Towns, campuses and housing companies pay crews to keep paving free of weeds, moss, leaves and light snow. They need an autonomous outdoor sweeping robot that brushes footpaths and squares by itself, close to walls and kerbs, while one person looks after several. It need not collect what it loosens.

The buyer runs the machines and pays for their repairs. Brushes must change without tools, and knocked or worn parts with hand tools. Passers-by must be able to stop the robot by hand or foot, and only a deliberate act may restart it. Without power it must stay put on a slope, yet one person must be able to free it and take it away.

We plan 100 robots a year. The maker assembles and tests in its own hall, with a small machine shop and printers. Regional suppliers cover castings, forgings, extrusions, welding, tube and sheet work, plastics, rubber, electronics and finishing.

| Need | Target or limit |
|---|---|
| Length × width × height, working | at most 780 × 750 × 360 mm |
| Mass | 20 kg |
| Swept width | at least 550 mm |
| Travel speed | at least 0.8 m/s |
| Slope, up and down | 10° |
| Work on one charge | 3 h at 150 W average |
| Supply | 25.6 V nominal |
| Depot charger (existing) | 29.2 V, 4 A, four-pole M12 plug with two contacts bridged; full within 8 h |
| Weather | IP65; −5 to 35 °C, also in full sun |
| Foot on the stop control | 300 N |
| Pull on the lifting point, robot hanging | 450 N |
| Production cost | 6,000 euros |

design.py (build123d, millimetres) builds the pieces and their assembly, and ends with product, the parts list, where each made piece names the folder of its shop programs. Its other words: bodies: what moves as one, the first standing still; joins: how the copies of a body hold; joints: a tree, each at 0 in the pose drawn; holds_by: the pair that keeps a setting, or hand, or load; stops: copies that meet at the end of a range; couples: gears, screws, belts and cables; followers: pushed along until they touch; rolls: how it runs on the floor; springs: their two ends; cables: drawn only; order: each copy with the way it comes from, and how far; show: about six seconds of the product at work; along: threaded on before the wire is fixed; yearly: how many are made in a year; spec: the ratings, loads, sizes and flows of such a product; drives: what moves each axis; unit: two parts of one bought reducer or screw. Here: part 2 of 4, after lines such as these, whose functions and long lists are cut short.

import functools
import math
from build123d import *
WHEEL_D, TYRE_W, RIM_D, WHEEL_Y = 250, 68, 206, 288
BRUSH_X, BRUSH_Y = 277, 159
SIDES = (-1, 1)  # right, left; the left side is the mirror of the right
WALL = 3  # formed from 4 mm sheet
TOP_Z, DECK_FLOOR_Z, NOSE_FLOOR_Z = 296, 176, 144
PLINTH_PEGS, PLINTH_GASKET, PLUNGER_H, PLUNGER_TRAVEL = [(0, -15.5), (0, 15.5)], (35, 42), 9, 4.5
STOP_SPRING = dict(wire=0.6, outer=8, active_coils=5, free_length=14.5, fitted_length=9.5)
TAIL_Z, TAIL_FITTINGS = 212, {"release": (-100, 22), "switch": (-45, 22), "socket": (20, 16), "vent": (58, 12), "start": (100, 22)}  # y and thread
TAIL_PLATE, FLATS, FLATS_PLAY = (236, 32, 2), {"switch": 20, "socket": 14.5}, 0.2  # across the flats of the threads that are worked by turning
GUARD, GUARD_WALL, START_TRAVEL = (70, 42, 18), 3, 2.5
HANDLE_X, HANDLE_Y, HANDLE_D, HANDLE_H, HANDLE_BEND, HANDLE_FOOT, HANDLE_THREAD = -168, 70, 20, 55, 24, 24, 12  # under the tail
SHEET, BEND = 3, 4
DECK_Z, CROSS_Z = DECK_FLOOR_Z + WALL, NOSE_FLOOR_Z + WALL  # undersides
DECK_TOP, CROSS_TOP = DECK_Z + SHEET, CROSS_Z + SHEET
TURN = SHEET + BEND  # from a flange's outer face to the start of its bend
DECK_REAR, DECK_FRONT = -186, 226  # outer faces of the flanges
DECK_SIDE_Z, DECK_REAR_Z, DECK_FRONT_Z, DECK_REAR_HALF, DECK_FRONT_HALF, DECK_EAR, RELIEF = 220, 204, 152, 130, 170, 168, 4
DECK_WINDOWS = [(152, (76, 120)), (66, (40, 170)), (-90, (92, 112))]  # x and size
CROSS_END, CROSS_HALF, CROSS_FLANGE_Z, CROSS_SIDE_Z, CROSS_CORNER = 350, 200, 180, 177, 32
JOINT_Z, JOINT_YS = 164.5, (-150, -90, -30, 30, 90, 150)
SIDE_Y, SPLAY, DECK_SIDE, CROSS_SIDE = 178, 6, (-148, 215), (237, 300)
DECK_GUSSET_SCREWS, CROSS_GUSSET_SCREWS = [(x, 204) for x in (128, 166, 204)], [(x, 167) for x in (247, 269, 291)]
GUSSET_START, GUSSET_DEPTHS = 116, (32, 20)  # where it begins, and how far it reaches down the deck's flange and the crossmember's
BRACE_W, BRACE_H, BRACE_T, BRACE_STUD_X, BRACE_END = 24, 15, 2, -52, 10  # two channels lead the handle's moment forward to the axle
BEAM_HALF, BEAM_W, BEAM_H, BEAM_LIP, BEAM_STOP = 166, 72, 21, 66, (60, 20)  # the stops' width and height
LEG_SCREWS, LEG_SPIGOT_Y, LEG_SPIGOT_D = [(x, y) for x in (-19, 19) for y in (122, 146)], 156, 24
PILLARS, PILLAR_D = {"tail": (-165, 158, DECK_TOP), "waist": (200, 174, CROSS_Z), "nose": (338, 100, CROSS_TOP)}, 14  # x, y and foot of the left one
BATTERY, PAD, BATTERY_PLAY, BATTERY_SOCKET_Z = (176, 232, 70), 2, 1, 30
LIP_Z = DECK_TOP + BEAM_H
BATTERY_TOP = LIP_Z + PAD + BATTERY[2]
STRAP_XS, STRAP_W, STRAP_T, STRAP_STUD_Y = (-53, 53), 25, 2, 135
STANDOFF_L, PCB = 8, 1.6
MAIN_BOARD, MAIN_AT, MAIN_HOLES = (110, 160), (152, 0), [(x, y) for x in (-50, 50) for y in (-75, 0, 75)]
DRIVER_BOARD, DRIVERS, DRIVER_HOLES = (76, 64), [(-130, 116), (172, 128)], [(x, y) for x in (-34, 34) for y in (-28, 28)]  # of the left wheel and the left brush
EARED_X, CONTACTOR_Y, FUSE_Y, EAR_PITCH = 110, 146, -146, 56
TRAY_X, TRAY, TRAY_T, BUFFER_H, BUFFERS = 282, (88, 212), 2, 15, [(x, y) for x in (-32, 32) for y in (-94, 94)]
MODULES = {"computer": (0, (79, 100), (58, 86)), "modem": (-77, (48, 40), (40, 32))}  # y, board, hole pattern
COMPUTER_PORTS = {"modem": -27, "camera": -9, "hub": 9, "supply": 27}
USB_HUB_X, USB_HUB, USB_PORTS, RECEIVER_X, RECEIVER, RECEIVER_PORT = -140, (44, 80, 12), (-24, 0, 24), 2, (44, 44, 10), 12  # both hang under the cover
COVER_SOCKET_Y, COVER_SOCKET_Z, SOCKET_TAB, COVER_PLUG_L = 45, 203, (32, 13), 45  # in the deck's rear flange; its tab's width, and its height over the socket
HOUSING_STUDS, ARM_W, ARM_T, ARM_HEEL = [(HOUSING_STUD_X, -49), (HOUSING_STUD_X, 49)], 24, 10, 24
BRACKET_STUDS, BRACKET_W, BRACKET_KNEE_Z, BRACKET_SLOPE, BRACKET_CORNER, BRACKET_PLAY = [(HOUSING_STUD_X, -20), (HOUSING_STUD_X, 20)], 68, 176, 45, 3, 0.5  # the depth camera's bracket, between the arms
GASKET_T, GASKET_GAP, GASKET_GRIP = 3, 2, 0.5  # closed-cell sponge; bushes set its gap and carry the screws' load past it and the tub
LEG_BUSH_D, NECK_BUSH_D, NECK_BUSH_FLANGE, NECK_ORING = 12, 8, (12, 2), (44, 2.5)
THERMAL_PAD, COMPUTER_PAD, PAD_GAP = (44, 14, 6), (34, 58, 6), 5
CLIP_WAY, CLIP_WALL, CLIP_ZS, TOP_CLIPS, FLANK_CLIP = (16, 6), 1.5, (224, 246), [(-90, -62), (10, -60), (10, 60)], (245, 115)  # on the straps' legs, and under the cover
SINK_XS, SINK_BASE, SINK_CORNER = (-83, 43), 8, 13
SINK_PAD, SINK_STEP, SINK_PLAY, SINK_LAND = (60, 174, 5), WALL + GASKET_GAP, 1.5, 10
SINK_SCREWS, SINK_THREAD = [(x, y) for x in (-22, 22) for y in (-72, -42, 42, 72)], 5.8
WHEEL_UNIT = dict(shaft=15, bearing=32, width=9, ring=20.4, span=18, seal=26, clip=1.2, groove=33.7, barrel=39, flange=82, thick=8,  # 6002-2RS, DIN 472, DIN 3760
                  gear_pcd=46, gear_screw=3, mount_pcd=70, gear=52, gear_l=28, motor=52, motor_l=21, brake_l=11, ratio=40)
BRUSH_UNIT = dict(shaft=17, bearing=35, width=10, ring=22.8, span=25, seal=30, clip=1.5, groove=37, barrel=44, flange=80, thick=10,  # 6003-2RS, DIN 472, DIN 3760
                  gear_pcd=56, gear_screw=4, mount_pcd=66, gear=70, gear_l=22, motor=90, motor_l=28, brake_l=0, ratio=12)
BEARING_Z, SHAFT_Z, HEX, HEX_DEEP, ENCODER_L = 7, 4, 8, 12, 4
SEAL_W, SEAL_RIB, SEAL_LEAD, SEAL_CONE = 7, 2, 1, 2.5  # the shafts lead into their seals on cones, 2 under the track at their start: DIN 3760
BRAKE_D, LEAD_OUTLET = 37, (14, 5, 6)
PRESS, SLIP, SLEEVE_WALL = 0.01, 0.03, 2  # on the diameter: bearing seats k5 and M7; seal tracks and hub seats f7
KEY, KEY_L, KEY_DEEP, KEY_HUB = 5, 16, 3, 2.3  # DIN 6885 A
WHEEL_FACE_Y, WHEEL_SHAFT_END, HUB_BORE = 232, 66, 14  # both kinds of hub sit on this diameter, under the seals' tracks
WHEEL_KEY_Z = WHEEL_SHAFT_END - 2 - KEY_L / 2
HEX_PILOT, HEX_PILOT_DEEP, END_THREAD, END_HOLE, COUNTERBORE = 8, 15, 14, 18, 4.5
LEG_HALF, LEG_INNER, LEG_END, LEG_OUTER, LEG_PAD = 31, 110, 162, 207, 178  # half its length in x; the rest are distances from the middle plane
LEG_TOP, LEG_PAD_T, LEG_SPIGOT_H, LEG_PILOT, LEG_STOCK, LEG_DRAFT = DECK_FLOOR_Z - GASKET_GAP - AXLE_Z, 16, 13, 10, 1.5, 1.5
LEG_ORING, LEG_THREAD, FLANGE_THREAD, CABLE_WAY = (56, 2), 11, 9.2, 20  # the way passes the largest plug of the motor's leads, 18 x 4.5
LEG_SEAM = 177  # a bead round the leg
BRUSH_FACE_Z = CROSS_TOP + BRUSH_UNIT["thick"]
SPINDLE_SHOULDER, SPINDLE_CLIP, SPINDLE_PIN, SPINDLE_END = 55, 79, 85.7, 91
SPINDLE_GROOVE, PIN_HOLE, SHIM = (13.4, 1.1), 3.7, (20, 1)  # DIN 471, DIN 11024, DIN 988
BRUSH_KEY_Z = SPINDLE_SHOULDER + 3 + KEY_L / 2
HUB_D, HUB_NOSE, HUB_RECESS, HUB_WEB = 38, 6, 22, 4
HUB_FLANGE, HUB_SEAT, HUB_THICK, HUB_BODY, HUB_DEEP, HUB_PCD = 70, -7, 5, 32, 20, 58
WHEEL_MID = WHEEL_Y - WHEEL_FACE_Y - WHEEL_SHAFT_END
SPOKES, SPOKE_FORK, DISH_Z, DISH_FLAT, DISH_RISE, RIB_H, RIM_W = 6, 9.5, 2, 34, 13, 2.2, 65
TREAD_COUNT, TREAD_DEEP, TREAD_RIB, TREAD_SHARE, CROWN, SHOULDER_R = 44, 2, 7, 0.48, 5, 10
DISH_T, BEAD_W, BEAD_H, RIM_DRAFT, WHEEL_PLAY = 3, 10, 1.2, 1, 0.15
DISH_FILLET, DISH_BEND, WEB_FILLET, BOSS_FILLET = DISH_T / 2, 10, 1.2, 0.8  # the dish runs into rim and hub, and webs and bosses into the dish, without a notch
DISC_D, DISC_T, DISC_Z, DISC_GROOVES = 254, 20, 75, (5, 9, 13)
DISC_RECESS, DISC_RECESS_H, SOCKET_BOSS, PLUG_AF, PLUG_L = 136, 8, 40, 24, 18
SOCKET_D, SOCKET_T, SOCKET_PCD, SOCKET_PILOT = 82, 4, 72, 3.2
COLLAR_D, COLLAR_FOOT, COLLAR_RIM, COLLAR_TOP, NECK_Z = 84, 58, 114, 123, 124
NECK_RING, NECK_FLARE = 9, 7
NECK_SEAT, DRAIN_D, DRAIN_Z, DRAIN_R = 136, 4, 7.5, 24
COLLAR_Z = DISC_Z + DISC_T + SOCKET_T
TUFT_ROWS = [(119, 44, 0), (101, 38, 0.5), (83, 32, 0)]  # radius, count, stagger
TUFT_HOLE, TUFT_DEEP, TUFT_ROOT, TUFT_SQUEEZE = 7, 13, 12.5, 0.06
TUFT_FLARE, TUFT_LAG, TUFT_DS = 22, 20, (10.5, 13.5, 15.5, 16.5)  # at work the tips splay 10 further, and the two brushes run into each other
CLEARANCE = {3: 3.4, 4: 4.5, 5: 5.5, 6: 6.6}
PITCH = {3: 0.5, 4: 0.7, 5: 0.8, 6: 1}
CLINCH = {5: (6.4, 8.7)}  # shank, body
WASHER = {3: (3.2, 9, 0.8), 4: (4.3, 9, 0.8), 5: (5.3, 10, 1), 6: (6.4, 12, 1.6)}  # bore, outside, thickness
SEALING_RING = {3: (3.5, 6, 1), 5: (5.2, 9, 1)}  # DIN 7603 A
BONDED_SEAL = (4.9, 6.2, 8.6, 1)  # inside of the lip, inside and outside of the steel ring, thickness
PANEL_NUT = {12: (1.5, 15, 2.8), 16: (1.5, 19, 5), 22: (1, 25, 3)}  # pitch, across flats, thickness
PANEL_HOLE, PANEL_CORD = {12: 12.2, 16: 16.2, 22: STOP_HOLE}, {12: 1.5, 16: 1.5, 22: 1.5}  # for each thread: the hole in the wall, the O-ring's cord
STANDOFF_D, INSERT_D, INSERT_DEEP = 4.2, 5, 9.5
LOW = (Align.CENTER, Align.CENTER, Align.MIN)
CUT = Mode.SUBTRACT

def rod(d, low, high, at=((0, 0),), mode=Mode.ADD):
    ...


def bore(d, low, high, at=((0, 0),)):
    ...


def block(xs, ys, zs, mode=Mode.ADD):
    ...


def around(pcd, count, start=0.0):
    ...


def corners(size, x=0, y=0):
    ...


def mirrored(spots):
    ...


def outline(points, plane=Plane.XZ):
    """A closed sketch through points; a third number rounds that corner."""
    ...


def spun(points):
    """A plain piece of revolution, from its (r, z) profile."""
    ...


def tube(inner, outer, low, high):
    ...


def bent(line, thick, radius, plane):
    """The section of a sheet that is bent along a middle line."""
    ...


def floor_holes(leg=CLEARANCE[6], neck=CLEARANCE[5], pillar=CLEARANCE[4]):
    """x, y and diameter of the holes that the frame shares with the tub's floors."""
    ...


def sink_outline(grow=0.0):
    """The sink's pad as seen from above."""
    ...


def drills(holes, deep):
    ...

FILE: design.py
def make_stop_spring():
    return tube(STOP_SPRING["outer"] - 2 * STOP_SPRING["wire"], STOP_SPRING["outer"], 0, STOP_SPRING["fitted_length"])


def seal_recess(d):
    """Room for an O-ring under a panel fitting's flange, from its outside in to the thread."""
    r, deep = d / 2 + 1.4 * PANEL_CORD[d], 0.75 * PANEL_CORD[d]
    return [(r, 0), (r, deep), (d / 2, deep)]


def make_stop_switch():
    with BuildPart() as switch:
        revolve(outline([(6.05, 2.5), (13, 2.5), (14, 1.5), (14, 0), *seal_recess(22), (11, -16), (9.5, -16), (9.5, -30), (0, -30), (0, -9), (6.05, -9)]), Axis.Z)
        for x, y in corners((8, 8)):
            block((x - 0.4, x + 0.4), (y - 1.4, y + 1.4), (-37, -30))
    return switch.part


def make_stop_plunger():
    return spun([(0, PLUNGER_TRAVEL - 9), (6, PLUNGER_TRAVEL - 9), (6, PLUNGER_H - 0.5), (5.5, PLUNGER_H), (0, PLUNGER_H)])


def make_start_switch():
    return make_stop_switch()  # of the same series


def make_start_plunger():
    return spun([(0, START_TRAVEL - 9), (6, START_TRAVEL - 9), (6, 2.5), (5.5, 3), (0, 3)])


def make_release_switch():
    return make_stop_switch()  # of the same series


def make_release_plunger():
    return make_start_plunger()


def make_panel_nut(d):
    pitch, flats, thick = PANEL_NUT[d]
    r, lead_in = d / 2, 0.2 * pitch
    with BuildPart() as nut:
        revolve(outline([(r + lead_in, 0), (0.58 * flats, 0), (0.58 * flats, thick - 0.052 * flats), (0.49 * flats, thick), (r + lead_in, thick), (r, thick - lead_in), (r, lead_in)]), Axis.Z)
        with BuildSketch():
            RegularPolygon(flats / 2, 6, major_radius=False)
        extrude(amount=thick, mode=Mode.INTERSECT)
    return nut.part


# ================================================================ frame
def eared_studs():
    return [(EARED_X, y + side * EAR_PITCH / 2) for y in (CONTACTOR_Y, FUSE_Y) for side in SIDES]


def brace_studs():
    return mirrored([(BRACE_STUD_X, HANDLE_Y)])


def deck_holes():
    """x, y and diameter. The waist pillars pass through."""
    return [*(h for h in floor_holes() if h[0] < DECK_FRONT / 2), *((*at, PILLAR_D + 3) for at in mirrored([PILLARS["waist"][:2]])), *((*at, 4) for at in eared_studs() + brace_studs()), *((*at, STANDOFF_D) for at in deck_standoffs())]


def driver_places():
    return [Pos(x, side * y, DECK_Z + STANDOFF_L) * Rot(0, 0, 90 - 90 * side) for side in SIDES for x, y in DRIVERS]


def deck_standoffs():
    return [(MAIN_AT[0] + x, MAIN_AT[1] + y) for x, y in MAIN_HOLES] + [(p.position.X + x, p.position.Y + y) for p in driver_places() for x, y in DRIVER_HOLES]


def side_place(side):
    """x runs along the outer face of the side flanges, from the axle forward; y = 0 on that face."""
    return Pos(0, side * SIDE_Y) * Rot(0, 0, side * SPLAY)


def at_side(along, out=-TURN):
    """x and y on the left side; as it stands, where the side flanges' bends begin."""
    return tuple((side_place(1) * Pos(along, out)).position)[:2]


def side_edge(x):
    """The same point, by its x."""
    return at_side((x - at_side(0)[0]) / math.cos(math.radians(SPLAY)))


def whole_plan(left, z=0):
    return outline([*left, *((x, -y, *r) for x, y, *r in left[::-1])], Plane.XY.offset(z))


def side_outline(ends, low, top):
    """A side flange as seen from the side, from the front foot to the rear one."""
    return [(ends[1], low), (ends[1], top, 5), (ends[0], top, 5), (ends[0], low)]


def side_flanges(ends, low, top, screws):
    mid = low + SHEET / 2
    with BuildPart(mode=Mode.PRIVATE) as flange:
        extrude(bent([(-TURN - 2, mid), (-SHEET / 2, mid), (-SHEET / 2, top + 1)], SHEET, BEND, Plane.YZ), CROSS_END, both=True)
        extrude(outline(side_outline(ends, low, top)), 2 * TURN, both=True, mode=Mode.INTERSECT)
        add(drills([(Vector(x, 0, z), Vector(0, -1, 0), CLEARANCE[5]) for x, z in screws], SHEET + 1), mode=CUT)
    left = flange.part.moved(side_place(1))
    return [left, left.mirror(Plane.XZ)]


def deck_plan():
    """The left edge of the deck's flat, before and behind the side flange. A relief parts that from the ear of the tail pillar."""
    rear, notch = DECK_REAR + TURN, [at_side(DECK_SIDE[0] - k * RELIEF, -TURN - 2) for k in (0, 1)]
    return [(DECK_FRONT - TURN, DECK_FRONT_HALF), side_edge(DECK_FRONT - TURN)], [*notch, (notch[1][0], DECK_EAR, 3), (rear, DECK_EAR, 3), (rear, DECK_REAR_HALF)]


def deck_windows():
    with BuildSketch() as windows:
        for x, size in DECK_WINDOWS:
            with Locations((x, 0)):
                RectangleRounded(*size, 12)
    return windows.sketch


def rear_edge():
    """The top edge of the rear flange in (y, z), from left to right, with the tab for the cover's socket."""
    (wide, high), y = SOCKET_TAB, COVER_SOCKET_Y
    return [(DECK_REAR_HALF, DECK_REAR_Z), (y + wide / 2, DECK_REAR_Z, 3), (y + wide / 2, COVER_SOCKET_Z + high, 5), (y - wide / 2, COVER_SOCKET_Z + high, 5), (y - wide / 2, DECK_REAR_Z, 3), (-DECK_REAR_HALF, DECK_REAR_Z)]


def keyed_hole(name):
    """For a panel fitting with two flats, which lie along x."""
    d = PANEL_HOLE[TAIL_FITTINGS[name][1]]
    with BuildSketch() as hole:
        Circle(d / 2)
        Rectangle(d, FLATS[name] + FLATS_PLAY, mode=Mode.INTERSECT)
    return hole.sketch.face()


def make_deck():
    mid, (front, rear) = DECK_Z + SHEET / 2, deck_plan()
    with BuildPart() as deck:
        extrude(bent([(DECK_REAR + SHEET / 2, TOP_Z), (DECK_REAR + SHEET / 2, mid), (0, mid)], SHEET, BEND, Plane.XZ), DECK_REAR_HALF, both=True)
        extrude(outline([*rear_edge(), (-DECK_REAR_HALF, DECK_Z), (DECK_REAR_HALF, DECK_Z)], Plane.YZ), DECK_FRONT, both=True, mode=Mode.INTERSECT)
        extrude(whole_plan([*front, at_side(DECK_SIDE[0]), *rear], DECK_Z), SHEET, dir=(0, 0, 1))
        extrude(bent([(0, mid), (DECK_FRONT - SHEET / 2, mid), (DECK_FRONT - SHEET / 2, DECK_FRONT_Z)], SHEET, BEND, Plane.XZ), DECK_FRONT_HALF, both=True)
        add(side_flanges(DECK_SIDE, DECK_Z, DECK_SIDE_Z, DECK_GUSSET_SCREWS))
        extrude(Pos(0, 0, DECK_Z) * deck_windows(), SHEET, mode=CUT)
        extrude(Plane.YZ.offset(DECK_REAR) * Pos(COVER_SOCKET_Y, COVER_SOCKET_Z) * keyed_hole("socket"), SHEET, dir=(1, 0, 0), mode=CUT)
        add(drills([(Vector(x, y, DECK_Z), Vector(0, 0, 1), d) for x, y, d in deck_holes()], SHEET + 1), mode=CUT)
        add(drills([(Vector(DECK_FRONT, y, JOINT_Z), Vector(-1, 0, 0), CLEARANCE[5]) for y in JOINT_YS], SHEET + 1), mode=CUT)
    return deck.part


def cross_holes():
    studs = [*HOUSING_STUDS, *BRACKET_STUDS, *((TRAY_X + x, y) for x, y in BUFFERS)]
    return [*((x, y, d if d < 20 else BRUSH_UNIT["barrel"] + 0.3) for x, y, d in floor_holes() if x > DECK_FRONT), *((*at, 4) for at in studs), *((BRUSH_X + x, y, CLEARANCE[3]) for x, y in SINK_SCREWS)]


def cross_plan():
    """The left edge of the flat, from the nose back to the rear bend."""
    return [(CROSS_END, CROSS_HALF, CROSS_CORNER), at_side(CROSS_SIDE[1] + RELIEF), side_edge(DECK_FRONT + TURN)]


def make_crossmember():
    x, mid = DECK_FRONT + SHEET / 2, CROSS_Z + SHEET / 2
    with BuildPart() as cross:
        extrude(whole_plan(cross_plan(), CROSS_Z), SHEET, dir=(0, 0, 1))
        extrude(bent([(x, CROSS_FLANGE_Z), (x, mid), (BRUSH_X, mid)], SHEET, BEND, Plane.XZ), cross_plan()[-1][1], both=True)
        add(side_flanges(CROSS_SIDE, CROSS_Z, CROSS_SIDE_Z, CROSS_GUSSET_SCREWS))
        add(drills([(Vector(x, y, CROSS_Z), Vector(0, 0, 1), d) for x, y, d in cross_holes()], SHEET + 1), mode=CUT)
        add(drills([(Vector(DECK_FRONT, y, JOINT_Z), Vector(1, 0, 0), CLINCH[5][0]) for y in JOINT_YS], SHEET + 1), mode=CUT)
    return cross.part


def make_gusset():
    """x runs along the side flanges, y is the height over the ground."""
    rear, front = DECK_SIDE_Z - GUSSET_DEPTHS[0], CROSS_SIDE_Z - GUSSET_DEPTHS[1]
    with BuildPart() as gusset:
        extrude(outline([(GUSSET_START, rear, 5), (CROSS_SIDE[0], front, 20), (CROSS_SIDE[1], front, 5), (CROSS_SIDE[1], CROSS_SIDE_Z, 5), (DECK_SIDE[1], DECK_SIDE_Z, 20), (GUSSET_START, DECK_SIDE_Z, 5)], Plane.XY), SHEET, dir=(0, 0, 1))
        bore(CLINCH[5][0], 0, SHEET, DECK_GUSSET_SCREWS + CROSS_GUSSET_SCREWS)
    return gusset.part


def brace_line():
    y = (BRACE_W - BRACE_T) / 2
    return [(-y, BRACE_H), (-y, BRACE_T / 2), (y, BRACE_T / 2), (y, BRACE_H)]


def brace_holes():
    """x and diameter, for the handle's screw and for the stud."""
    half = (BRACE_STUD_X - HANDLE_X) / 2
    return [(-half, CLEARANCE[6]), (half, CLEARANCE[4])]


def make_handle_brace():
    with BuildPart() as brace:
        extrude(bent(brace_line(), BRACE_T, BRACE_T, Plane.YZ), brace_holes()[1][0] + BRACE_END, both=True)
        for x, d in brace_holes():
            bore(d, 0, BRACE_T, [(x, 0)])
    return brace.part


def make_tail_plate():
    """Bonded inside the tail's wall, under the nuts of all its fittings. It holds main switch and charge socket by their flats; x points to the right."""
    length, high, thick = TAIL_PLATE
    with BuildPart() as plate:
        with BuildSketch():
            RectangleRounded(length, high, 5)
            for name, (y, d) in TAIL_FITTINGS.items():
                with Locations((-y, 0)):
                    add(keyed_hole(name), mode=CUT) if name in FLATS else Circle(PANEL_HOLE[d] / 2, mode=CUT)
        extrude(amount=thick)
    return plate.part


def sink_plan():
    rear, front = SINK_XS
    with BuildSketch() as plan:
        with Locations(((rear + front) / 2, 0)):
            RectangleRounded(front - rear, SINK_PAD[1] + 2 * SINK_LAND, SINK_CORNER)
    return plan.sketch.face()


def make_belly_sink():
    """Its pad passes through the tub's floor and is screwed to the crossmember on thermal paste."""
    with BuildPart() as sink:
        extrude(Pos(0, 0, -SINK_BASE) * sink_plan(), SINK_BASE - SINK_STEP)
        extrude(sink_outline(), -SINK_STEP)
        bore(3, -SINK_THREAD, 0, SINK_SCREWS)
        bore(3 - PITCH[3], -SINK_THREAD - 0.8, 0, SINK_SCREWS)
    return sink.part


def make_sink_gasket():
    with BuildPart() as gasket:
        extrude(sink_outline(SINK_LAND), GASKET_T)
        extrude(sink_outline(0.2), GASKET_T, mode=CUT)
    return gasket.part


def beam_line(stops=False):
    """A hat, whose lips carry the pack. In the middle they run on and turn up before and behind it."""
    half, lip, end = (BEAM_W - SHEET) / 2, BEAM_H - SHEET / 2, BATTERY[0] / 2 + BATTERY_PLAY + SHEET / 2
    front = [(half, SHEET / 2), (half, lip), *([(end, lip), (end, BEAM_H + BEAM_STOP[1])] if stops else [(BEAM_LIP, lip)])]
    return [(-x, z) for x, z in front[::-1]] + front


def beam_plan(lip, end):
    """The left edge, for lips and stops that reach so far from the middle."""
    front = [(end, BEAM_STOP[0] / 2), (lip, BEAM_STOP[0] / 2, 5), (lip, BEAM_HALF, 5)]
    return front + [(-x, *rest) for x, *rest in front[::-1]]


def strap_studs():
    return mirrored([(x, STRAP_STUD_Y) for x in STRAP_XS])


def spigot_notches():
    """In the beam's ends, round the legs' spigots."""
    with BuildSketch() as notches:
        for side in SIDES:
            SlotCenterPoint((0, side * BEAM_HALF), (0, side * LEG_SPIGOT_Y), LEG_SPIGOT_D + 0.5)
    return notches.sketch


def make_axle_beam():
    with BuildPart() as beam:
        extrude(bent(beam_line(True), SHEET, BEND, Plane.XZ), BEAM_HALF, both=True)
        extrude(whole_plan(beam_plan(BEAM_LIP, BATTERY[0])), BEAM_H + BEAM_STOP[1], dir=(0, 0, 1), mode=Mode.INTERSECT)
        extrude(spigot_notches(), SHEET, dir=(0, 0, 1), mode=CUT)
        bore(CLEARANCE[6], 0, SHEET, mirrored(LEG_SCREWS))
        bore(5, BEAM_H - SHEET, BEAM_H, strap_studs())
    return beam.part


def strap_line():
    y, low, high = BATTERY[1] / 2 + BATTERY_PLAY + STRAP_T / 2, STRAP_T / 2, BATTERY_TOP - LIP_Z + PAD + STRAP_T / 2
    left = [(y, high), (y, low), (STRAP_STUD_Y + 9, low)]
    return [(-y, z) for y, z in left[::-1]] + left


def make_battery_strap():
    with BuildPart() as strap:
        extrude(bent(strap_line(), STRAP_T, STRAP_T, Plane.YZ), STRAP_W / 2, both=True)
        bore(CLEARANCE[5], 0, STRAP_T, mirrored([(0, STRAP_STUD_Y)]))
    return strap.part


def make_battery_pad():
    with BuildPart() as pad:
        with BuildSketch():
            RectangleRounded(STRAP_W, BATTERY[1] - 20, 3)
        extrude(amount=PAD + 1)
    return pad.part


def tray_standoffs():
    return [at for y, _, holes in MODULES.values() for at in corners(holes, 0, y)]


def make_tray():
    with BuildPart() as tray:
        with BuildSketch():
            RectangleRounded(*TRAY, 6)
            RectangleRounded(40, 66, 8, mode=CUT)
        extrude(amount=TRAY_T)
        bore(CLEARANCE[4], 0, TRAY_T, BUFFERS)
        bore(STANDOFF_D, 0, TRAY_T, tray_standoffs())
    return tray.part


# ================================================================ electrics
def make_board(size, holes):
    with BuildPart() as board:
        with BuildSketch():
            RectangleRounded(*size, 3)
        extrude(amount=PCB)
        bore(3.2, 0, PCB, holes)
    return board.part


def make_main_board():
    return make_board(MAIN_BOARD, MAIN_HOLES)


def make_driver_board():
    return make_board(DRIVER_BOARD, DRIVER_HOLES)


def make_thermal_pad(size):
    with BuildPart() as pad:
        Box(*size, align=LOW)
    return pad.part


def make_cable_clip():
    """A springy arm on a self-adhesive base; the leads run along x, and are pressed in from +y with their plugs on."""
    wide, high = CLIP_WAY
    with BuildPart() as clip:
        Box(20, wide + 4, CLIP_WALL, align=LOW)
        Box(6, wide + 2 * CLIP_WALL, high + 2 * CLIP_WALL, align=LOW)
        block((-3, 3), (-wide / 2, wide / 2), (CLIP_WALL, high + CLIP_WALL), CUT)
        block((-3, 3), (0, wide), (CLIP_WALL, CLIP_WALL + 2), CUT)
    return clip.part


def make_computer():
    _, size, holes = MODULES["computer"]
    with BuildPart() as computer:
        add(make_board(size, corners(holes)))
        block((-22, 22), (-34, 34), (-5, 0))  # the module hangs under its carrier; its heat spreader reaches down through the tray
        Box(*COMPUTER_PAD[:2], MODULE_Z - CROSS_TOP - PAD_GAP, align=(Align.CENTER, Align.CENTER, Align.MAX))
        for y in COMPUTER_PORTS.values():
            block((-size[0] / 2, -24), (y - 7, y + 7), (PCB, 16))
    return computer.part


def make_modem():
    _, size, holes = MODULES["modem"]
    with BuildPart() as modem:
        add(make_board(size, corners(holes)))
        block((-11, 11), (-10, 10), (PCB, 4.5))
        block((-size[0] / 2, 7 - size[0] / 2), (-5, 5), (PCB, 6))
        rod(6, PCB, 11, [(size[0] / 2 - 5, 0)])
    return modem.part


def make_case(size, sockets):
    """A bought unit on its adhesive pad. sockets: the middle of each mouth, on one of the four sides."""
    with BuildPart() as case:
        Box(*size, align=LOW)
        fillet(case.edges().filter_by(Axis.Z), 3)
        for x, y in sockets:
            with Locations((x, y, size[2] / 2)):
                Box(*((2, 10) if abs(x) == size[0] / 2 else (10, 2)), 6, mode=CUT)
    return case.part

def make_usb_hub():
    """Three sockets ahead, one at each side, and behind the one for the computer and the supply."""
    return make_case(USB_HUB, [*((USB_HUB[0] / 2, y) for y in USB_PORTS), *mirrored([(0, USB_HUB[1] / 2)]), (-USB_HUB[0] / 2, 0)])


def make_satellite_receiver():
    return make_case(RECEIVER, mirrored([(-RECEIVER[0] / 2, RECEIVER_PORT)]))


def make_battery():
    with BuildPart() as battery:
        Box(*BATTERY, align=LOW)
        fillet(battery.edges(), 6)
        block((BATTERY[0] / 2, BATTERY[0] / 2 + 12), (-22, 22), (BATTERY_SOCKET_Z - 7, BATTERY_SOCKET_Z + 7))  # keyed socket: both poles, service port and thermistor
    return battery.part


def make_eared(size):
    """A case with two screw ears."""
    with BuildPart() as case:
        with BuildSketch():
            SlotOverall(EAR_PITCH + 14, 14, rotation=90)
        extrude(amount=3)
        Box(*size, align=LOW)
        fillet(case.edges().group_by(Axis.Z)[-1], 2)
        bore(CLEARANCE[4], 0, 3, mirrored([(0, EAR_PITCH / 2)]))
    return case.part


def make_contactor():
    with BuildPart() as contactor:
        add(make_eared((32, 34, 36)))
        for x, y in corners((16, 18)):
            block((x - 3.2, x + 3.2), (y - 0.4, y + 0.4), (36, 46))
    return contactor.part


def make_fuse_holder():
    with BuildPart() as holder:
        add(make_eared((22, 38, 20)))
        block((-2.65, 2.65), (-9.65, 9.65), (14, 20), CUT)
        for side in SIDES:  # spring contacts
            block((-0.3, 0.3), (side * 2.02, side * 7.18), (7, 14), CUT)
        for y in (-14, 14):
            block((-3.2, 3.2), (y - 0.4, y + 0.4), (20, 30))
    return holder.part


def make_fuse():
    with BuildPart() as fuse:
        Box(5.1, 19.1, 12.4, align=LOW)
        chamfer(fuse.edges().group_by(Axis.Z)[0], 0.6)
        for side in SIDES:  # blades, ISO 8820-3
            block((-0.32, 0.32), (side * 2, side * 7.2), (-6.5, 0))
    return fuse.part


def flats(name, end, start=0.5 - WALL):
    """On a fitting's thread; they begin behind its O-ring."""
    for side in SIDES:
        block((-FLATS[name], FLATS[name]), (side * FLATS[name] / 2, side * FLATS[name]), (end, start), CUT)


def make_main_switch():
    with BuildPart() as switch:
        revolve(outline([(3.05, 3), (13, 3), (14, 2), (14, 0), *seal_recess(22), (11, -12), (10.5, -12), (10.5, -24), (0, -24), (0, -10), (4.55, -10), (4.55, -7.95), (3.05, -7.95)]), Axis.Z)
        flats("switch", -24)
        for x in (-5, 5):
            block((x - 0.4, x + 0.4), (-3.2, 3.2), (-30, -24))
    return switch.part


def make_switch_knob():
    with BuildPart() as knob:
        rod(9, -10, -8)
        rod(6, -8, 3)
        rod(22, 3, 6)
        with BuildSketch(Plane.XY.offset(6)):
            SlotOverall(21, 6, rotation=90)
        extrude(amount=8)
        fillet(knob.edges().group_by(Axis.Z)[-1], 1.5)
    return knob.part


def make_switch_guard():
    """A collar on the tail's wall; it stands 4 higher than the knob, and takes the knock when the robot is set on its tail."""
    length, width, high = GUARD
    with BuildPart() as guard:
        with BuildSketch():
            RectangleRounded(length, width, 14)
        extrude(amount=high)
        with BuildSketch(Plane.XY.offset(2)):
            RectangleRounded(length - 2 * GUARD_WALL, width - 2 * GUARD_WALL, 14 - GUARD_WALL)
        extrude(amount=high, mode=CUT)
        fillet(guard.edges().group_by(Axis.Z)[-1], 1)
        bore(28.6, 0, 2)  # round the switch's flange
    return guard.part


def make_socket(contacts, pin):
    """M12 A, IEC 61076-2-101."""
    with BuildPart() as socket:
        revolve(outline([(0, 3.5), (4.2, 3.5), (4.2, -5), (6, -5), (6, 4), (11.1, 4), (11.5, 3.6), (11.5, 0), *seal_recess(16), (8, -15), (0, -15)]), Axis.Z)
        flats("socket", -15)
        bore(pin, -4, 3.5, contacts)
    return socket.part


def make_charge_socket():
    contacts = corners((3.9, 3.9))
    with BuildPart() as socket:
        add(make_socket(contacts, 1.1))
        rod(1.4, -19, -15, contacts)
    return socket.part


def make_cover_socket():
    """Its leads are potted in. It stands inside the hull, and has no O-ring."""
    with BuildPart() as socket:
        add(make_socket(around(5.8, 9) + around(2.2, 3), 0.7))
        flats("socket", -15, 0)
    return socket.part


def make_cover_plug():
    """It ends both of the cover's leads."""
    return spun([(4.3, -3), (6, -3), (6, 4), (7.5, 4), (7.5, 16), (7, 16), (7, COVER_PLUG_L - 8), (5.5, COVER_PLUG_L), (0, COVER_PLUG_L), (0, 4), (4.3, 4)])


def make_socket_cap():
    return spun([(4.3, -3), (6, -3), (6, 4), (8, 4), (8, 8), (7, 9), (0, 9), (0, 4), (4.3, 4)])


def make_vent():
    return spun([(0, 6), (8, 6), (9, 5), (9, 0), *seal_recess(12), (6, -10), (3, -10), (3, 3), (0, 3)])


# ================================================================ drives but for leg, neck and hubs
def seats(unit):
    """Where the outer bearing begins and ends, and the cartridge's length."""
    outer = BEARING_Z + unit["span"]
    return outer, outer + unit["width"], outer + unit["width"] + SEAL_RIB + SEAL_W + SEAL_LEAD


def cartridge_profile(unit):
    """Outside and inside, from the gearhead's face on, and the circlip's groove. A rib parts the bearings' seat from the seal's, which is open to the outside."""
    _, end, length = seats(unit)
    flange, barrel, bearing, seal, rib, thick = unit["flange"] / 2, unit["barrel"] / 2, (unit["bearing"] - PRESS) / 2, unit["seal"] / 2, unit["seal"] / 2 - 1.75, unit["thick"]
    outside = [(flange - 0.5, 0), (flange, 0.5), (flange, thick - 0.5), (flange - 0.5, thick), (barrel, thick), (barrel, length - 1), (barrel - 1, length)]
    inside = [(bearing + 0.5, 0), (bearing, 0.9), (bearing, end), (rib, end), (rib, end + SEAL_RIB), (seal, end + SEAL_RIB), (seal, length - SEAL_LEAD), (seal + 0.3, length)]
    return outside, inside, (BEARING_Z - unit["clip"] - 0.1, BEARING_Z)


def make_cartridge(unit, mount, counterbore):
    outside, inside, groove = cartridge_profile(unit)
    with BuildPart() as cartridge:
        revolve(outline(outside + inside[::-1]), Axis.Z)
        bore(unit["groove"], *groove)
        bore(CLEARANCE[unit["gear_screw"]], 0, unit["thick"], around(unit["gear_pcd"], 4))
        if counterbore:
            bore(8, unit["thick"] - counterbore, unit["thick"], around(unit["gear_pcd"], 4))
        bore(mount, 0, unit["thick"], around(unit["mount_pcd"], 4, 45))
    return cartridge.part


def make_wheel_cartridge():
    return make_cartridge(WHEEL_UNIT, CLEARANCE[4], 0)


def make_brush_cartridge():
    return make_cartridge(BRUSH_UNIT, 5, COUNTERBORE)


def sleeve_sizes(unit):
    """Between the outer rings, as long as the shaft's collar: bore, outside and length."""
    return unit["bearing"] - 2 * SLEEVE_WALL, unit["bearing"] - 0.1, unit["span"] - unit["width"]


def make_sleeve(unit):
    inner, outer, length = sleeve_sizes(unit)
    return spun([(inner / 2, 0), (outer / 2 - 0.3, 0), (outer / 2, 0.3), (outer / 2, length), (inner / 2, length)])


def make_wheel_sleeve():
    return make_sleeve(WHEEL_UNIT)


def make_brush_sleeve():
    return make_sleeve(BRUSH_UNIT)


def shaft_profile(unit, end):
    """From the motor's end over the collar between the bearings, then on through end."""
    r, collar, first, (second, last, _) = (unit["shaft"] + PRESS) / 2, unit["ring"] / 2 - 0.7, BEARING_Z + unit["width"], seats(unit)
    return [(r - 0.4, SHAFT_Z), (r, SHAFT_Z + 1), (r, first), (collar, first), (collar, second), (r, second), (r, last), (end[0][0], last + 1), *end]


def wheel_shaft_profile():
    r, end, track = (WHEEL_UNIT["shaft"] - SLIP) / 2, (HUB_BORE - SLIP) / 2, WHEEL_SHAFT_END - HUB_DEEP - SEAL_CONE
    return shaft_profile(WHEEL_UNIT, [(r, track), (end, track + SEAL_CONE - 0.5), (end, WHEEL_SHAFT_END - 1.5), (end - 0.6, WHEEL_SHAFT_END)])


def spindle_profile():
    r, end, shoulder = (BRUSH_UNIT["shaft"] - SLIP) / 2, (HUB_BORE - SLIP) / 2, SPINDLE_SHOULDER - SHIM[1]
    return shaft_profile(BRUSH_UNIT, [(r, shoulder - SEAL_CONE), (r - 1, shoulder), (end, shoulder), (end, SPINDLE_END - 1), (end - 1, SPINDLE_END)])


def make_shaft(profile, key_z, key_d):
    with BuildPart() as shaft:
        revolve(outline([(0, profile[0][1]), *profile, (0, profile[-1][1])]), Axis.Z)
        bore(HEX_PILOT, SHAFT_Z, SHAFT_Z + HEX_PILOT_DEEP)
        with BuildSketch(Plane.XY.offset(SHAFT_Z)):
            RegularPolygon(HEX / 2 + 0.03, 6, major_radius=False)
        extrude(amount=HEX_DEEP, mode=CUT)
        with BuildSketch(Plane.YZ.offset(key_d / 2 - KEY_DEEP)):
            with Locations((0, key_z)):
                SlotOverall(KEY_L, KEY, rotation=90)
        extrude(amount=KEY, mode=CUT)
    return shaft.part


def make_wheel_shaft():
    with BuildPart() as shaft:
        add(make_shaft(wheel_shaft_profile(), WHEEL_KEY_Z, HUB_BORE))
        bore(6, WHEEL_SHAFT_END - END_THREAD, WHEEL_SHAFT_END)
        bore(5, WHEEL_SHAFT_END - END_HOLE, WHEEL_SHAFT_END)
    return shaft.part


def make_spindle():
    with BuildPart() as spindle:
        add(make_shaft(spindle_profile(), BRUSH_KEY_Z, HUB_BORE))
        add(tube(SPINDLE_GROOVE[0], HUB_BORE + 1, SPINDLE_CLIP, SPINDLE_CLIP + SPINDLE_GROOVE[1]), mode=CUT)
        with Locations((0, 0, SPINDLE_PIN)):
            Cylinder(PIN_HOLE / 2, HUB_BORE + 1, rotation=(0, 90, 0), mode=CUT)
    return spindle.part


def make_gearhead(unit):
    r, pilot, long = unit["gear"] / 2, unit["bearing"] / 2 - 0.02, unit["gear_l"]
    with BuildPart() as gearhead:
        revolve(outline([(6.03, 2.5), (pilot - 0.4, 2.5), (pilot, 2.1), (pilot, 0), (r - 0.5, 0), (r, -0.5), (r, -long), (r - 5.5, -long), (r - 5.5, -10), (6.03, -10)]), Axis.Z)
        bore(unit["gear_screw"], -8.5, 0, around(unit["gear_pcd"], 4))
    return gearhead.part


def make_carrier(unit):
    """The gearhead's planet carrier and output shaft; the planets stand in it without their teeth."""
    r, long = unit["gear"] / 2 - 6, unit["gear_l"]
    with BuildPart() as carrier:
        with BuildSketch(Plane.XY.offset(2.5)):
            RegularPolygon(HEX / 2, 6, major_radius=False)
        extrude(amount=SHAFT_Z + HEX_DEEP - 3)
        rod(12, -10.2, 2.6)
        rod(14, 2.6, 3.5)  # retaining ring
        rod(2 * r - 2, -13, -10.2)
        rod(r - 3.5, 1 - long, -13, around(r + 3.5, 3))
    return carrier.part


def make_motor_case(unit):
    r, front, back = unit["motor"] / 2, -unit["gear_l"], -unit["gear_l"] - unit["motor_l"]
    wide, thick, high = LEAD_OUTLET
    with BuildPart() as case:
        revolve(outline([(3.02, front), (r - 0.5, front), (r, front - 0.5), (r, back + 1), (r - 1, back), (3.02, back), (3.02, back + 3), (r - 2, back + 3), (r - 2, front - 3), (3.02, front - 3)]), Axis.Z)
        block((-wide / 2, wide / 2), (r - 2 - thick, r - 2), (back - high, back + 1))  # moulded outlet of its flying leads, which end in keyed plugs at the boards
    return case.part


def make_brake(unit):
    back = -unit["gear_l"] - unit["motor_l"]
    return tube(6.04, BRAKE_D, back - unit["brake_l"], back)


def make_stator(unit):
    r, front = unit["motor"] / 2 - 2, -unit["gear_l"] - 4
    with BuildPart() as stator:
        add(tube(1.2 * r + 1, 2 * r, front - unit["motor_l"] + 8, front))
        with Locations((0, 0, front - unit["motor_l"] / 2)):
            with PolarLocations(0.7 * r, 12):
                Box(0.35 * r, 1.5, unit["motor_l"] + 1, mode=CUT)
    return stator.part


def make_rotor(unit):
    front, back = -unit["gear_l"], -unit["gear_l"] - unit["motor_l"]
    with BuildPart() as rotor:
        rod(6, back - unit["brake_l"] - 2, -14)  # its front end is the sun
        rod(1.2 * (unit["motor"] / 2 - 2), back + 3.1, front - 3.1)
    return rotor.part


def make_encoder(unit):
    back, r = -unit["gear_l"] - unit["motor_l"] - unit["brake_l"], BRAKE_D / 2
    return spun([(0, back - ENCODER_L), (r - 1, back - ENCODER_L), (r, back - ENCODER_L + 1), (r, back), (5, back), (5, back - 3), (0, back - 3)])


def leg_side(points):
    """A sketch on the leg's middle plane, from distances to the robot's middle and heights over the axle."""
    return outline(points, Plane((0, 0, -WHEEL_FACE_Y), x_dir=(0, 0, 1), z_dir=(-1, 0, 0)))


def on_pad(x, y, rise=0.0):
    return Plane((x, LEG_TOP + rise, y - WHEEL_FACE_Y), x_dir=(1, 0, 0), z_dir=(0, 1, 0))


def leg_casting():
    """The outside as cast, with stock on pad and flange. z runs out along the axle from the gearhead's face, y up; it parts on x = 0."""
    top, under, flange, end = LEG_TOP + LEG_STOCK + 1, LEG_TOP - LEG_PAD_T, WHEEL_UNIT["flange"] / 2, LEG_END - WHEEL_FACE_Y
    side = leg_side([(LEG_END, -LEG_HALF - 2, 16), (LEG_OUTER, -LEG_HALF - 2, 6), (LEG_OUTER, 26, 8), (LEG_PAD + 3, top, 6), (LEG_INNER, top, 6), (LEG_INNER, under, 6), (LEG_END, under, 12)])
    with BuildPart() as casting:
        extrude(side, LEG_HALF, both=True, taper=LEG_DRAFT)
        fillet([edge for k in (0, -1) for edge in casting.faces().sort_by(Axis.X)[k].edges()], 4)
        with BuildSketch(Plane.XY.offset(LEG_INNER - WHEEL_FACE_Y - 1)):
            SlotCenterPoint((0, top), (0, 0), 2 * LEG_HALF + 0.4)
        extrude(amount=WHEEL_FACE_Y, mode=Mode.INTERSECT)
        with BuildSketch(Plane.XY.offset(LEG_SEAM - WHEEL_FACE_Y)):
            SlotCenterPoint((0, top), (0, 0), 2 * LEG_HALF + 1.6)
            with Locations((0, LEG_TOP - 8)):
                Rectangle(4 * LEG_HALF, 3 * LEG_TOP, align=(Align.CENTER, Align.MIN), mode=CUT)
        extrude(amount=3)
        revolve(outline([(0, end + 18), (LEG_HALF - 0.2, end + 18), (LEG_HALF - 0.2, -19, 5), (flange, -12, 3), (flange, LEG_STOCK + 2), (0, LEG_STOCK + 2)]), Axis.Z)
        extrude(outline([(-50, LEG_STOCK - 0.2), (0, LEG_STOCK + 1), (50, LEG_STOCK - 0.2), (50, 10), (-50, 10)]), 50, both=True, mode=CUT)
    return casting.part


def leg_core():
    """Room for the gearmotor and its leads."""
    end, r = LEG_END - WHEEL_FACE_Y + 4, WHEEL_UNIT["gear"] / 2
    with BuildPart() as core:
        revolve(outline([(0, end), (4, end), (21, end + 0.6), (r + 1, end + 8, 3), (r + 1, -LEG_PILOT - 2, 2), (r - 1.5, -LEG_PILOT), (r - 1.5, 45), (0, 46)]), Axis.Z)
        room = [(LEG_END + 4.5, 8), (LEG_OUTER - 5, 8), (LEG_OUTER - 5, 24, 4), (LEG_PAD + 2, LEG_TOP - 5, 4), (LEG_SPIGOT_Y - 1, LEG_TOP - 5, 3), (LEG_SPIGOT_Y - 1, LEG_TOP - 12, 3), (LEG_END + 4.5, LEG_TOP - 22, 4)]
        extrude(leg_side(room), LEG_HALF - 5, both=True, taper=LEG_DRAFT)
    return core.part


def make_leg():
    unit, (ring, cord) = WHEEL_UNIT, LEG_ORING
    hole = lambda x, y, d, deep: Solid.make_cylinder(d / 2, deep + LEG_SPIGOT_H, on_pad(x, y, -deep))
    with BuildPart() as leg:
        add(leg_casting())
        block((-50, 50), (-50, LEG_TOP), (-WHEEL_FACE_Y, 0), Mode.INTERSECT)
        add(Solid.make_cylinder(LEG_SPIGOT_D / 2, LEG_SPIGOT_H, on_pad(0, LEG_SPIGOT_Y)))
        add(leg_core(), mode=CUT)
        bore(unit["gear"] + 0.2, -LEG_PILOT - 2, 0)
        add(tube(ring - 0.6, ring + 2 * cord + 0.6, -0.75 * cord, 0), mode=CUT)
        add([hole(0, LEG_SPIGOT_Y, CABLE_WAY, 12), *(hole(x, y, d, deep) for x, y in LEG_SCREWS for d, deep in ((6, LEG_THREAD), (5, LEG_THREAD + 1.6)))], mode=CUT)
        for d, deep in ((4, FLANGE_THREAD), (3.3, FLANGE_THREAD + 1.2)):
            bore(d, -deep, 0, around(unit["mount_pcd"], 4, 45))
    return leg.part


def make_leg_gasket():
    with BuildPart() as gasket:
        with BuildSketch():
            with Locations((0, (LEG_INNER + LEG_PAD) / 2)):
                RectangleRounded(2 * LEG_HALF - 4, LEG_PAD - LEG_INNER - 4, 5)
        extrude(amount=GASKET_T)
        bore(LEG_BUSH_D - GASKET_GRIP, 0, GASKET_T, LEG_SCREWS)
        bore(LEG_SPIGOT_D + 0.2, 0, GASKET_T, [(0, LEG_SPIGOT_Y)])
    return gasket.part


def leg_bush_profile():
    """From the end that lies on the deck."""
    return [(LEG_BUSH_D / 2 - 0.3, 0), (LEG_BUSH_D / 2, 0.3), (LEG_BUSH_D / 2, WALL + GASKET_GAP)]


def neck_bush_profile():
    """From the end that lies on the crossmember; the flange carries the neck."""
    r, (flange, thick), seat = NECK_BUSH_D / 2, NECK_BUSH_FLANGE, CROSS_Z - NECK_SEAT
    return [(r - 0.3, 0), (r, 0.3), (r, seat), (flange / 2, seat), (flange / 2, seat + thick)]


def make_bush(profile, hole):
    return spun([(hole / 2, 0), *profile, (hole / 2, profile[-1][1])])


def make_leg_bush():
    return make_bush(leg_bush_profile(), CLEARANCE[6])


def make_neck_bush():
    return make_bush(neck_bush_profile(), CLEARANCE[5])


def make_neck():
    top, r, hole = NOSE_FLOOR_Z - GASKET_GAP - NECK_Z, COLLAR_D / 2, BRUSH_UNIT["barrel"] / 2 + 0.2
    screws, (ring, cord) = around(BRUSH_UNIT["mount_pcd"], 4, 45), NECK_ORING
    groove = [(ring / 2 + 0.8 * cord, top), (ring / 2 + 0.8 * cord, top - 1.4 * cord), (hole, top - 1.4 * cord)]
    with BuildPart() as neck:
        revolve(outline([(hole, 0), (r - 0.6, 0), (r, 0.6), (r, NECK_RING), (r + 1.5, NECK_RING), (r + NECK_FLARE, top - 1.5), (r + NECK_FLARE, top), *groove]), Axis.Z)
        with BuildSketch():  # pockets between the screws
            Circle(r - 3)
            Circle(hole + 3, mode=CUT)
            with PolarLocations(0, 2, 45, 180):
                Rectangle(2 * r, 17, mode=CUT)
        extrude(amount=top - 6, mode=CUT)
        bore(NECK_BUSH_D + 0.5, 0, top, screws)
        bore(NECK_BUSH_FLANGE[0] + 0.6, 0, NECK_SEAT - NECK_Z, screws)
    return neck.part


def make_neck_gasket():
    with BuildPart() as gasket:
        rod(COLLAR_D + 2, 0, GASKET_T)
        bore(BRUSH_UNIT["barrel"], 0, GASKET_T)
        bore(NECK_BUSH_D - GASKET_GRIP, 0, GASKET_T, around(BRUSH_UNIT["mount_pcd"], 4, 45))
    return gasket.part


# ================================================================ wheel
def wheel_hub_profile():
    """Outside from the inner end; the bore from the inner end; the recess from the outer end."""
    body, flange, boss, back, r = HUB_BODY / 2, HUB_FLANGE / 2, HUB_D / 2, HUB_SEAT - HUB_THICK, HUB_BORE / 2
    outside = [(body - 0.5, -HUB_DEEP), (body, 0.5 - HUB_DEEP), (body, back), (flange - 0.5, back), (flange, back + 0.5), (flange, HUB_SEAT), (boss, HUB_SEAT), (boss, HUB_NOSE - 1), (boss - 1, HUB_NOSE)]
    return outside, [(r + 0.5, -HUB_DEEP), (r, 0.5 - HUB_DEEP), (r, 0)], [(HUB_RECESS / 2 + 1, HUB_NOSE), (HUB_RECESS / 2, HUB_WEB)]


def make_wheel_hub():
    outside, seat, recess = wheel_hub_profile()
    hole, reach = CLEARANCE[6] / 2, HUB_BORE / 2 + KEY_HUB
    with BuildPart() as hub:
        revolve(outline([*outside, *recess, (hole, HUB_WEB), (hole, 0), *seat[::-1]]), Axis.Z)
        with BuildSketch(Plane.XY.offset(-HUB_DEEP)):  # blind keyway with a round end
            SlotCenterPoint((reach / 2 + 2, 0), (reach, 0), KEY + 0.04)
        extrude(amount=HUB_DEEP - 1, mode=CUT)
        bore(CLEARANCE[4], -HUB_DEEP, 0, around(HUB_PCD, SPOKES, 30))
    return hub.part


def rim_line():
    """The rim's outside about the middle plane: drafted both ways from a ridge that locks the tyre."""
    r, half = RIM_D / 2, RIM_W / 2
    side = [(r + BEAD_H - 0.03, 1.5), (r, BEAD_W / 2), (r - (half - BEAD_W / 2) * math.tan(math.radians(RIM_DRAFT)), half)]
    return [(x, -z) for x, z in side[::-1]] + [(r + BEAD_H, 0), *side]


def dish_z(r):
    """The dish's outer face."""
    return DISH_Z + DISH_RISE * max(r - DISH_FLAT, 0) / (RIM_D / 2 - DISH_T - DISH_FLAT)


def fork():
    """A forked rib on the dish's face."""
    r, lean, radii = RIM_D / 2, math.tan(math.radians(SPOKE_FORK)), (HUB_D / 2 + 0.6, DISH_FLAT, RIM_D / 2 - DISH_T + 1)
    half = [(HUB_D / 2 - 4, 4), (48, 8), (r, r * lean + 4), (r, r * lean - 4), (52, 3), (38, 0)]
    with BuildPart(mode=Mode.PRIVATE) as rib:
        extrude(outline(half + [(x, -y) for x, y in half[-2::-1]], Plane.XY.offset(HUB_SEAT)), TYRE_W, dir=(0, 0, 1))
        revolve(outline([(x, dish_z(x) - 1) for x in radii] + [(x, dish_z(x) + RIB_H) for x in radii[::-1]]), Axis.Z, mode=Mode.INTERSECT)
    return rib.part


@functools.cache
def make_wheel_centre():
    hole, inside, draft = HUB_D / 2 + WHEEL_PLAY, RIM_D / 2 - DISH_T, math.tan(math.radians(RIM_DRAFT))
    rim, edge = [(r, WHEEL_MID + z) for r, z in rim_line()], dish_z(inside)
    inner, outer, under = rim[0][1], rim[-1][1], DISH_Z - DISH_T
    with BuildPart(mode=Mode.PRIVATE) as web:
        extrude(outline([(side * (1.2 - 0.01 * (edge - z)), z) for side, z in ((-1, edge), (-1, inner), (1, inner), (1, edge))], Plane.YZ), RIM_D, dir=(1, 0, 0))
        extrude(outline([(hole + 1, HUB_SEAT), (HUB_FLANGE / 2 + 1, HUB_SEAT), (inside + 1.2, inner + 14), (inside + 1.2, edge - 1.5), (DISH_FLAT, under + 1), (hole + 1, under + 1)]), 2, both=True, mode=Mode.INTERSECT)
    with BuildPart() as wheel:
        revolve(outline([(hole + 0.5, HUB_SEAT), (hole + 3, HUB_SEAT), (hole + 3.2, under, DISH_FILLET), (DISH_FLAT, under, DISH_BEND), (inside - 0.3, edge - DISH_T, DISH_FILLET), (inside - 0.3 + (edge - inner) * draft, inner), *rim,
                         (inside + 0.3, outer), (inside, edge, DISH_FILLET), (DISH_FLAT, DISH_Z), (hole, DISH_Z), (hole + 0.1, HUB_SEAT + 0.5)]), Axis.Z)
        with PolarLocations(0, SPOKES):
            add(web.part)
        fillet(wheel.edges(Select.NEW).filter_by(lambda root: root.bounding_box().max.Z > WHEEL_MID), WEB_FILLET)  # both sides of each web, from hub to rim
        with PolarLocations(0, SPOKES, 30):
            add(fork())
        with Locations(*[(x, y, HUB_SEAT) for x, y in around(HUB_PCD, SPOKES, 30)]):
            Cone(INSERT_D + 0.2, INSERT_D + 0.4, under - HUB_SEAT + 1, align=LOW)
        fillet(wheel.edges(Select.NEW), BOSS_FILLET)
        bore(INSERT_D, HUB_SEAT, HUB_SEAT + INSERT_DEEP, around(HUB_PCD, SPOKES, 30))
    return wheel.part


def tyre_section(sink=0.0):
    """Crown and shoulders, sink under the tread; z = 0 is the middle plane."""
    r, half = WHEEL_D / 2 - sink, TYRE_W / 2
    with BuildSketch(Plane.XZ) as section:
        with BuildLine():
            ThreePointArc((r - CROWN, -half), (r, 0), (r - CROWN, half))
            Polyline((r - CROWN, half), (rim_line()[0][0] + 1, half), *rim_line()[::-1], (rim_line()[0][0] + 1, -half), (r - CROWN, -half))
        make_face()
        fillet(section.vertices().group_by(Axis.X)[-1], SHOULDER_R - sink)
    return section.sketch


@functools.cache
def make_tyre():
    r, step = RIM_D / 2, 360 / TREAD_COUNT
    with BuildPart(mode=Mode.PRIVATE) as pocket:
        revolve(outline([(r + 4, TREAD_RIB), (WHEEL_D, TREAD_RIB), (WHEEL_D, TYRE_W), (r + 4, TYRE_W)]), Axis.Z, step * TREAD_SHARE)
        revolve(Rot(0, 0, -step) * tyre_section(TREAD_DEEP), Axis.Z, 3 * step, mode=CUT)
        block((0, WHEEL_D), (-50, 50), (TYRE_W / 2 - 2, TYRE_W), CUT)
    with BuildPart() as tyre:
        revolve(tyre_section(), Axis.Z)
        revolve(outline([(WHEEL_D / 2 + 1, 2.2), (WHEEL_D / 2 - 0.7, 0.5), (WHEEL_D / 2 - 0.7, -0.5), (WHEEL_D / 2 + 1, -2.2)]), Axis.Z, mode=CUT)
        add([pocket.part.moved(Rot(0, 0, step * (k + 0.5 * row + TREAD_SHARE * row + 0.1)) * Rot(180 * row, 0, 0)) for row in (0, 1) for k in range(TREAD_COUNT)], mode=CUT)
    return tyre.part


# ================================================================ brush
def brush_hub_profile():
    """Outside and inside from the top down, z = 0 on the socket. The cup runs round the cartridge's nose as a labyrinth."""
    r, top, seat, plug, hole = COLLAR_D / 2, COLLAR_TOP - COLLAR_Z, BRUSH_FACE_Z - SPINDLE_SHOULDER - COLLAR_Z, PLUG_AF / 2 + 1.5, HUB_BORE / 2
    outside = [(r - 0.6, top), (r, top - 0.6), (r, COLLAR_RIM - COLLAR_Z), (r - 5, COLLAR_RIM - COLLAR_Z - 1), (COLLAR_FOOT / 2, 0), (plug, 0), (plug, 1.5 - PLUG_L), (plug - 1.5, -PLUG_L)]
    return outside, [(r - 3, top), (r - 3, top - 5), (r - 7, top - 7), (COLLAR_FOOT / 2 - 2, seat), (hole + 0.4, seat), (hole, seat - 0.4), (hole, -PLUG_L)]


def hub_drains():
    """They let water out of the cup, so that it neither stands at the seal nor freezes."""
    return [(Vector(side * COLLAR_D / 2, 0, DRAIN_Z), Vector(-side, 0, 0), DRAIN_D) for side in SIDES]


def make_brush_hub():
    outside, inside = brush_hub_profile()
    with BuildPart() as hub:
        revolve(outline(outside + inside[::-1]), Axis.Z)
        with BuildSketch():
            Circle(PLUG_AF)
            RegularPolygon(PLUG_AF / 2, 6, major_radius=False, mode=CUT)
        extrude(amount=-PLUG_L, mode=CUT)
        block((0, HUB_BORE / 2 + KEY_HUB), (-KEY / 2 - 0.02, KEY / 2 + 0.02), (-PLUG_L, 12), CUT)
        add(drills(hub_drains(), COLLAR_D / 2 - DRAIN_R), mode=CUT)
    return hub.part


def make_brush_socket():
    """z = 0 on the disc."""
    foot, floor = 1 - DISC_T, 4 - DISC_T
    with BuildPart() as socket:
        revolve(outline([(7.3, foot), (SOCKET_BOSS / 2 - 1, foot), (SOCKET_BOSS / 2, foot + 1), (SOCKET_BOSS / 2, 0), (SOCKET_D / 2, 0), (SOCKET_D / 2, SOCKET_T - 1), (SOCKET_D / 2 - 1, SOCKET_T), (14.5, SOCKET_T), (11, 1), (7.3, 1)]), Axis.Z)
        with BuildSketch(Plane.XY.offset(floor)):
            RegularPolygon(PLUG_AF / 2 + 0.2, 6, major_radius=False)
        extrude(amount=DISC_T + SOCKET_T, mode=CUT)
        bore(CLEARANCE[4], 0, SOCKET_T, around(SOCKET_PCD, 6))
    return socket.part


def tuft_places():
    """At the mouth of each hole in the disc's underside; x points outward."""
    return [Rot(0, 0, 360 * (k + stagger) / count) * Pos(r, 0, 0) for r, count, stagger in TUFT_ROWS for k in range(count)]


def tuft_way():
    return Vector(math.sin(math.radians(TUFT_FLARE)), 0, -math.cos(math.radians(TUFT_FLARE)))


def disc_profile():
    r, hole = DISC_D / 2, SOCKET_BOSS / 2 + 0.15
    return [(r - 1, 0), (r, 1), (r, DISC_T - 2), (r - 2, DISC_T)], [(DISC_RECESS / 2 + 4, 0), (DISC_RECESS / 2, DISC_RECESS_H), (hole, DISC_RECESS_H), (hole, DISC_T)]


def make_brush_disc():
    outside, inside = disc_profile()
    hole = Solid.make_cylinder(TUFT_HOLE / 2, TUFT_DEEP + 3, Plane(tuft_way() * 3, z_dir=-tuft_way()))
    with BuildPart() as disc:
        revolve(outline(outside + inside[::-1]), Axis.Z)
        add([tube(DISC_D - 1.6, DISC_D + 2, z, z + 1) for z in DISC_GROOVES], mode=CUT)
        bore(SOCKET_PILOT, 0, DISC_T, around(SOCKET_PCD, 6))
        add([hole.moved(place) for place in tuft_places()], mode=CUT)
    return disc.part


def make_tuft(side):
    """A folded bundle of some 36 filament ends on a staple; it spreads toward the ground and trails as the brush turns. Drawn as one solid"""
    flare, last = math.tan(math.radians(TUFT_FLARE)), len(TUFT_DS) - 1
    with BuildPart() as tuft:
        for k, d in enumerate(TUFT_DS):
            drop, lag = max(DISC_Z * k / last, 0.05), TUFT_LAG * (k / last) ** 1.5
            with BuildSketch(Plane.XY.offset(-drop)):
                with Locations((drop * flare - lag ** 2 / DISC_D, side * lag)):
                    Circle(d / 2)
        loft()
        add(Solid.make_cylinder((TUFT_HOLE + TUFT_SQUEEZE) / 2, TUFT_ROOT + 2.5, Plane(tuft_way() * 2.5, z_dir=-tuft_way())))
    return tuft.part


# ================================================================ standard parts
def make_screw(d, length, head, height, key, dome):
    with BuildPart() as screw:
        with BuildSketch(Plane.XZ):
            with BuildLine():
                Polyline((0, height), (0, -length), (0.38 * d, -length), (d / 2, 0.12 * d - length), (d / 2, 0), (head / 2, 0), (head / 2, height * (0.15 if dome else 0.9)))
                if dome:
                    RadiusArc((head / 2, height * 0.15), (0.2 * head + 0.2, height), -0.62 * head)
                    Line((0.2 * head + 0.2, height), (0, height))
                else:
                    Polyline((head / 2, height * 0.9), (0.45 * head, height), (0, height))
            make_face()
        revolve(axis=Axis.Z)
        with BuildSketch(Plane.XY.offset(height)):
            RegularPolygon(key / 2, 6, major_radius=False)
        extrude(amount=-0.55 * height, mode=CUT)
    return screw.part


def make_cap_screw(d, length):  # ISO 4762
    return make_screw(d, length, {3: 5.5, 4: 7, 5: 8.5, 6: 10}[d], d, {3: 2.5, 4: 3, 5: 4, 6: 5}[d], False)


def make_button_screw(d, length):  # ISO 7380
    return make_screw(d, length, {3: 5.7, 4: 7.6, 5: 9.5, 6: 10.5}[d], 0.55 * d, {3: 2, 4: 2.5, 5: 3, 6: 4}[d], True)


def make_tapping_screw():
    with BuildPart() as screw:
        revolve(outline([(0, -13), (0.4, -13), (2.1, -9.6), (2.1, 0), (4, 0), (4, 2), (2.6, 3.5), (0, 3.5)]), Axis.Z)
        block((-2, 2), (-0.45, 0.45), (1.6, 3.5), CUT)
        block((-0.45, 0.45), (-2, 2), (1.6, 3.5), CUT)
    return screw.part


def make_lock_nut(d):  # ISO 10511
    flats, low, high = {4: (7, 3.2, 5), 5: (8, 4.7, 6.2)}[d]
    with BuildPart() as nut:
        with BuildSketch():
            RegularPolygon(flats / 2, 6, major_radius=False)
        extrude(amount=low)
        with Locations((0, 0, low)):
            Cone(0.47 * flats, 0.4 * flats, high - low, align=LOW)
        bore(d, 0, high)
    return nut.part


def make_washer(d):  # ISO 7089
    inner, outer, thick = WASHER[d]
    return tube(inner, outer, 0, thick)


def make_sealing_ring(d):
    inner, outer, thick = SEALING_RING[d]
    return tube(inner, outer, 0, thick)


def make_sealing_washer():
    _, inner, outer, thick = BONDED_SEAL
    return tube(inner, outer, 0, thick)


def make_sealing_lip():
    """The rubber in a sealing washer; it stands 0.15 proud on both sides until the screw is tight."""
    r, web, thick = BONDED_SEAL[0] / 2, BONDED_SEAL[1] / 2 - 0.01, BONDED_SEAL[3]
    half = [(r, 0.3 * thick), (r + 0.25 * (web - r), -0.15), (r + 0.5 * (web - r), -0.15), (web, 0)]
    return spun(half + [(x, thick - z) for x, z in half[::-1]])


def make_insert(d, length):
    return tube(d, d + 1, -length, 0)


def make_clinch_nut(d):
    shank, body = CLINCH[d]
    return spun([(d / 2, -0.9), (shank / 2, -0.9), (shank / 2, 0), (body / 2, 0), (body / 2, 2), (d / 2, 2)])


def make_stud(d, length):
    return spun([(0, 0), (d / 2, 0), (d / 2, length - 0.12 * d), (0.38 * d, length), (0, length)])


def make_o_ring(inner, cord):
    with BuildPart() as ring:
        Torus((inner + cord) / 2, cord / 2)
    return ring.part


def make_inner_ring(unit):
    r, w = unit["shaft"] / 2, unit["width"]
    return spun([(r, 0.3), (r + 0.3, 0), (unit["ring"] / 2, 0), (unit["ring"] / 2, w), (r + 0.3, w), (r, w - 0.3)])
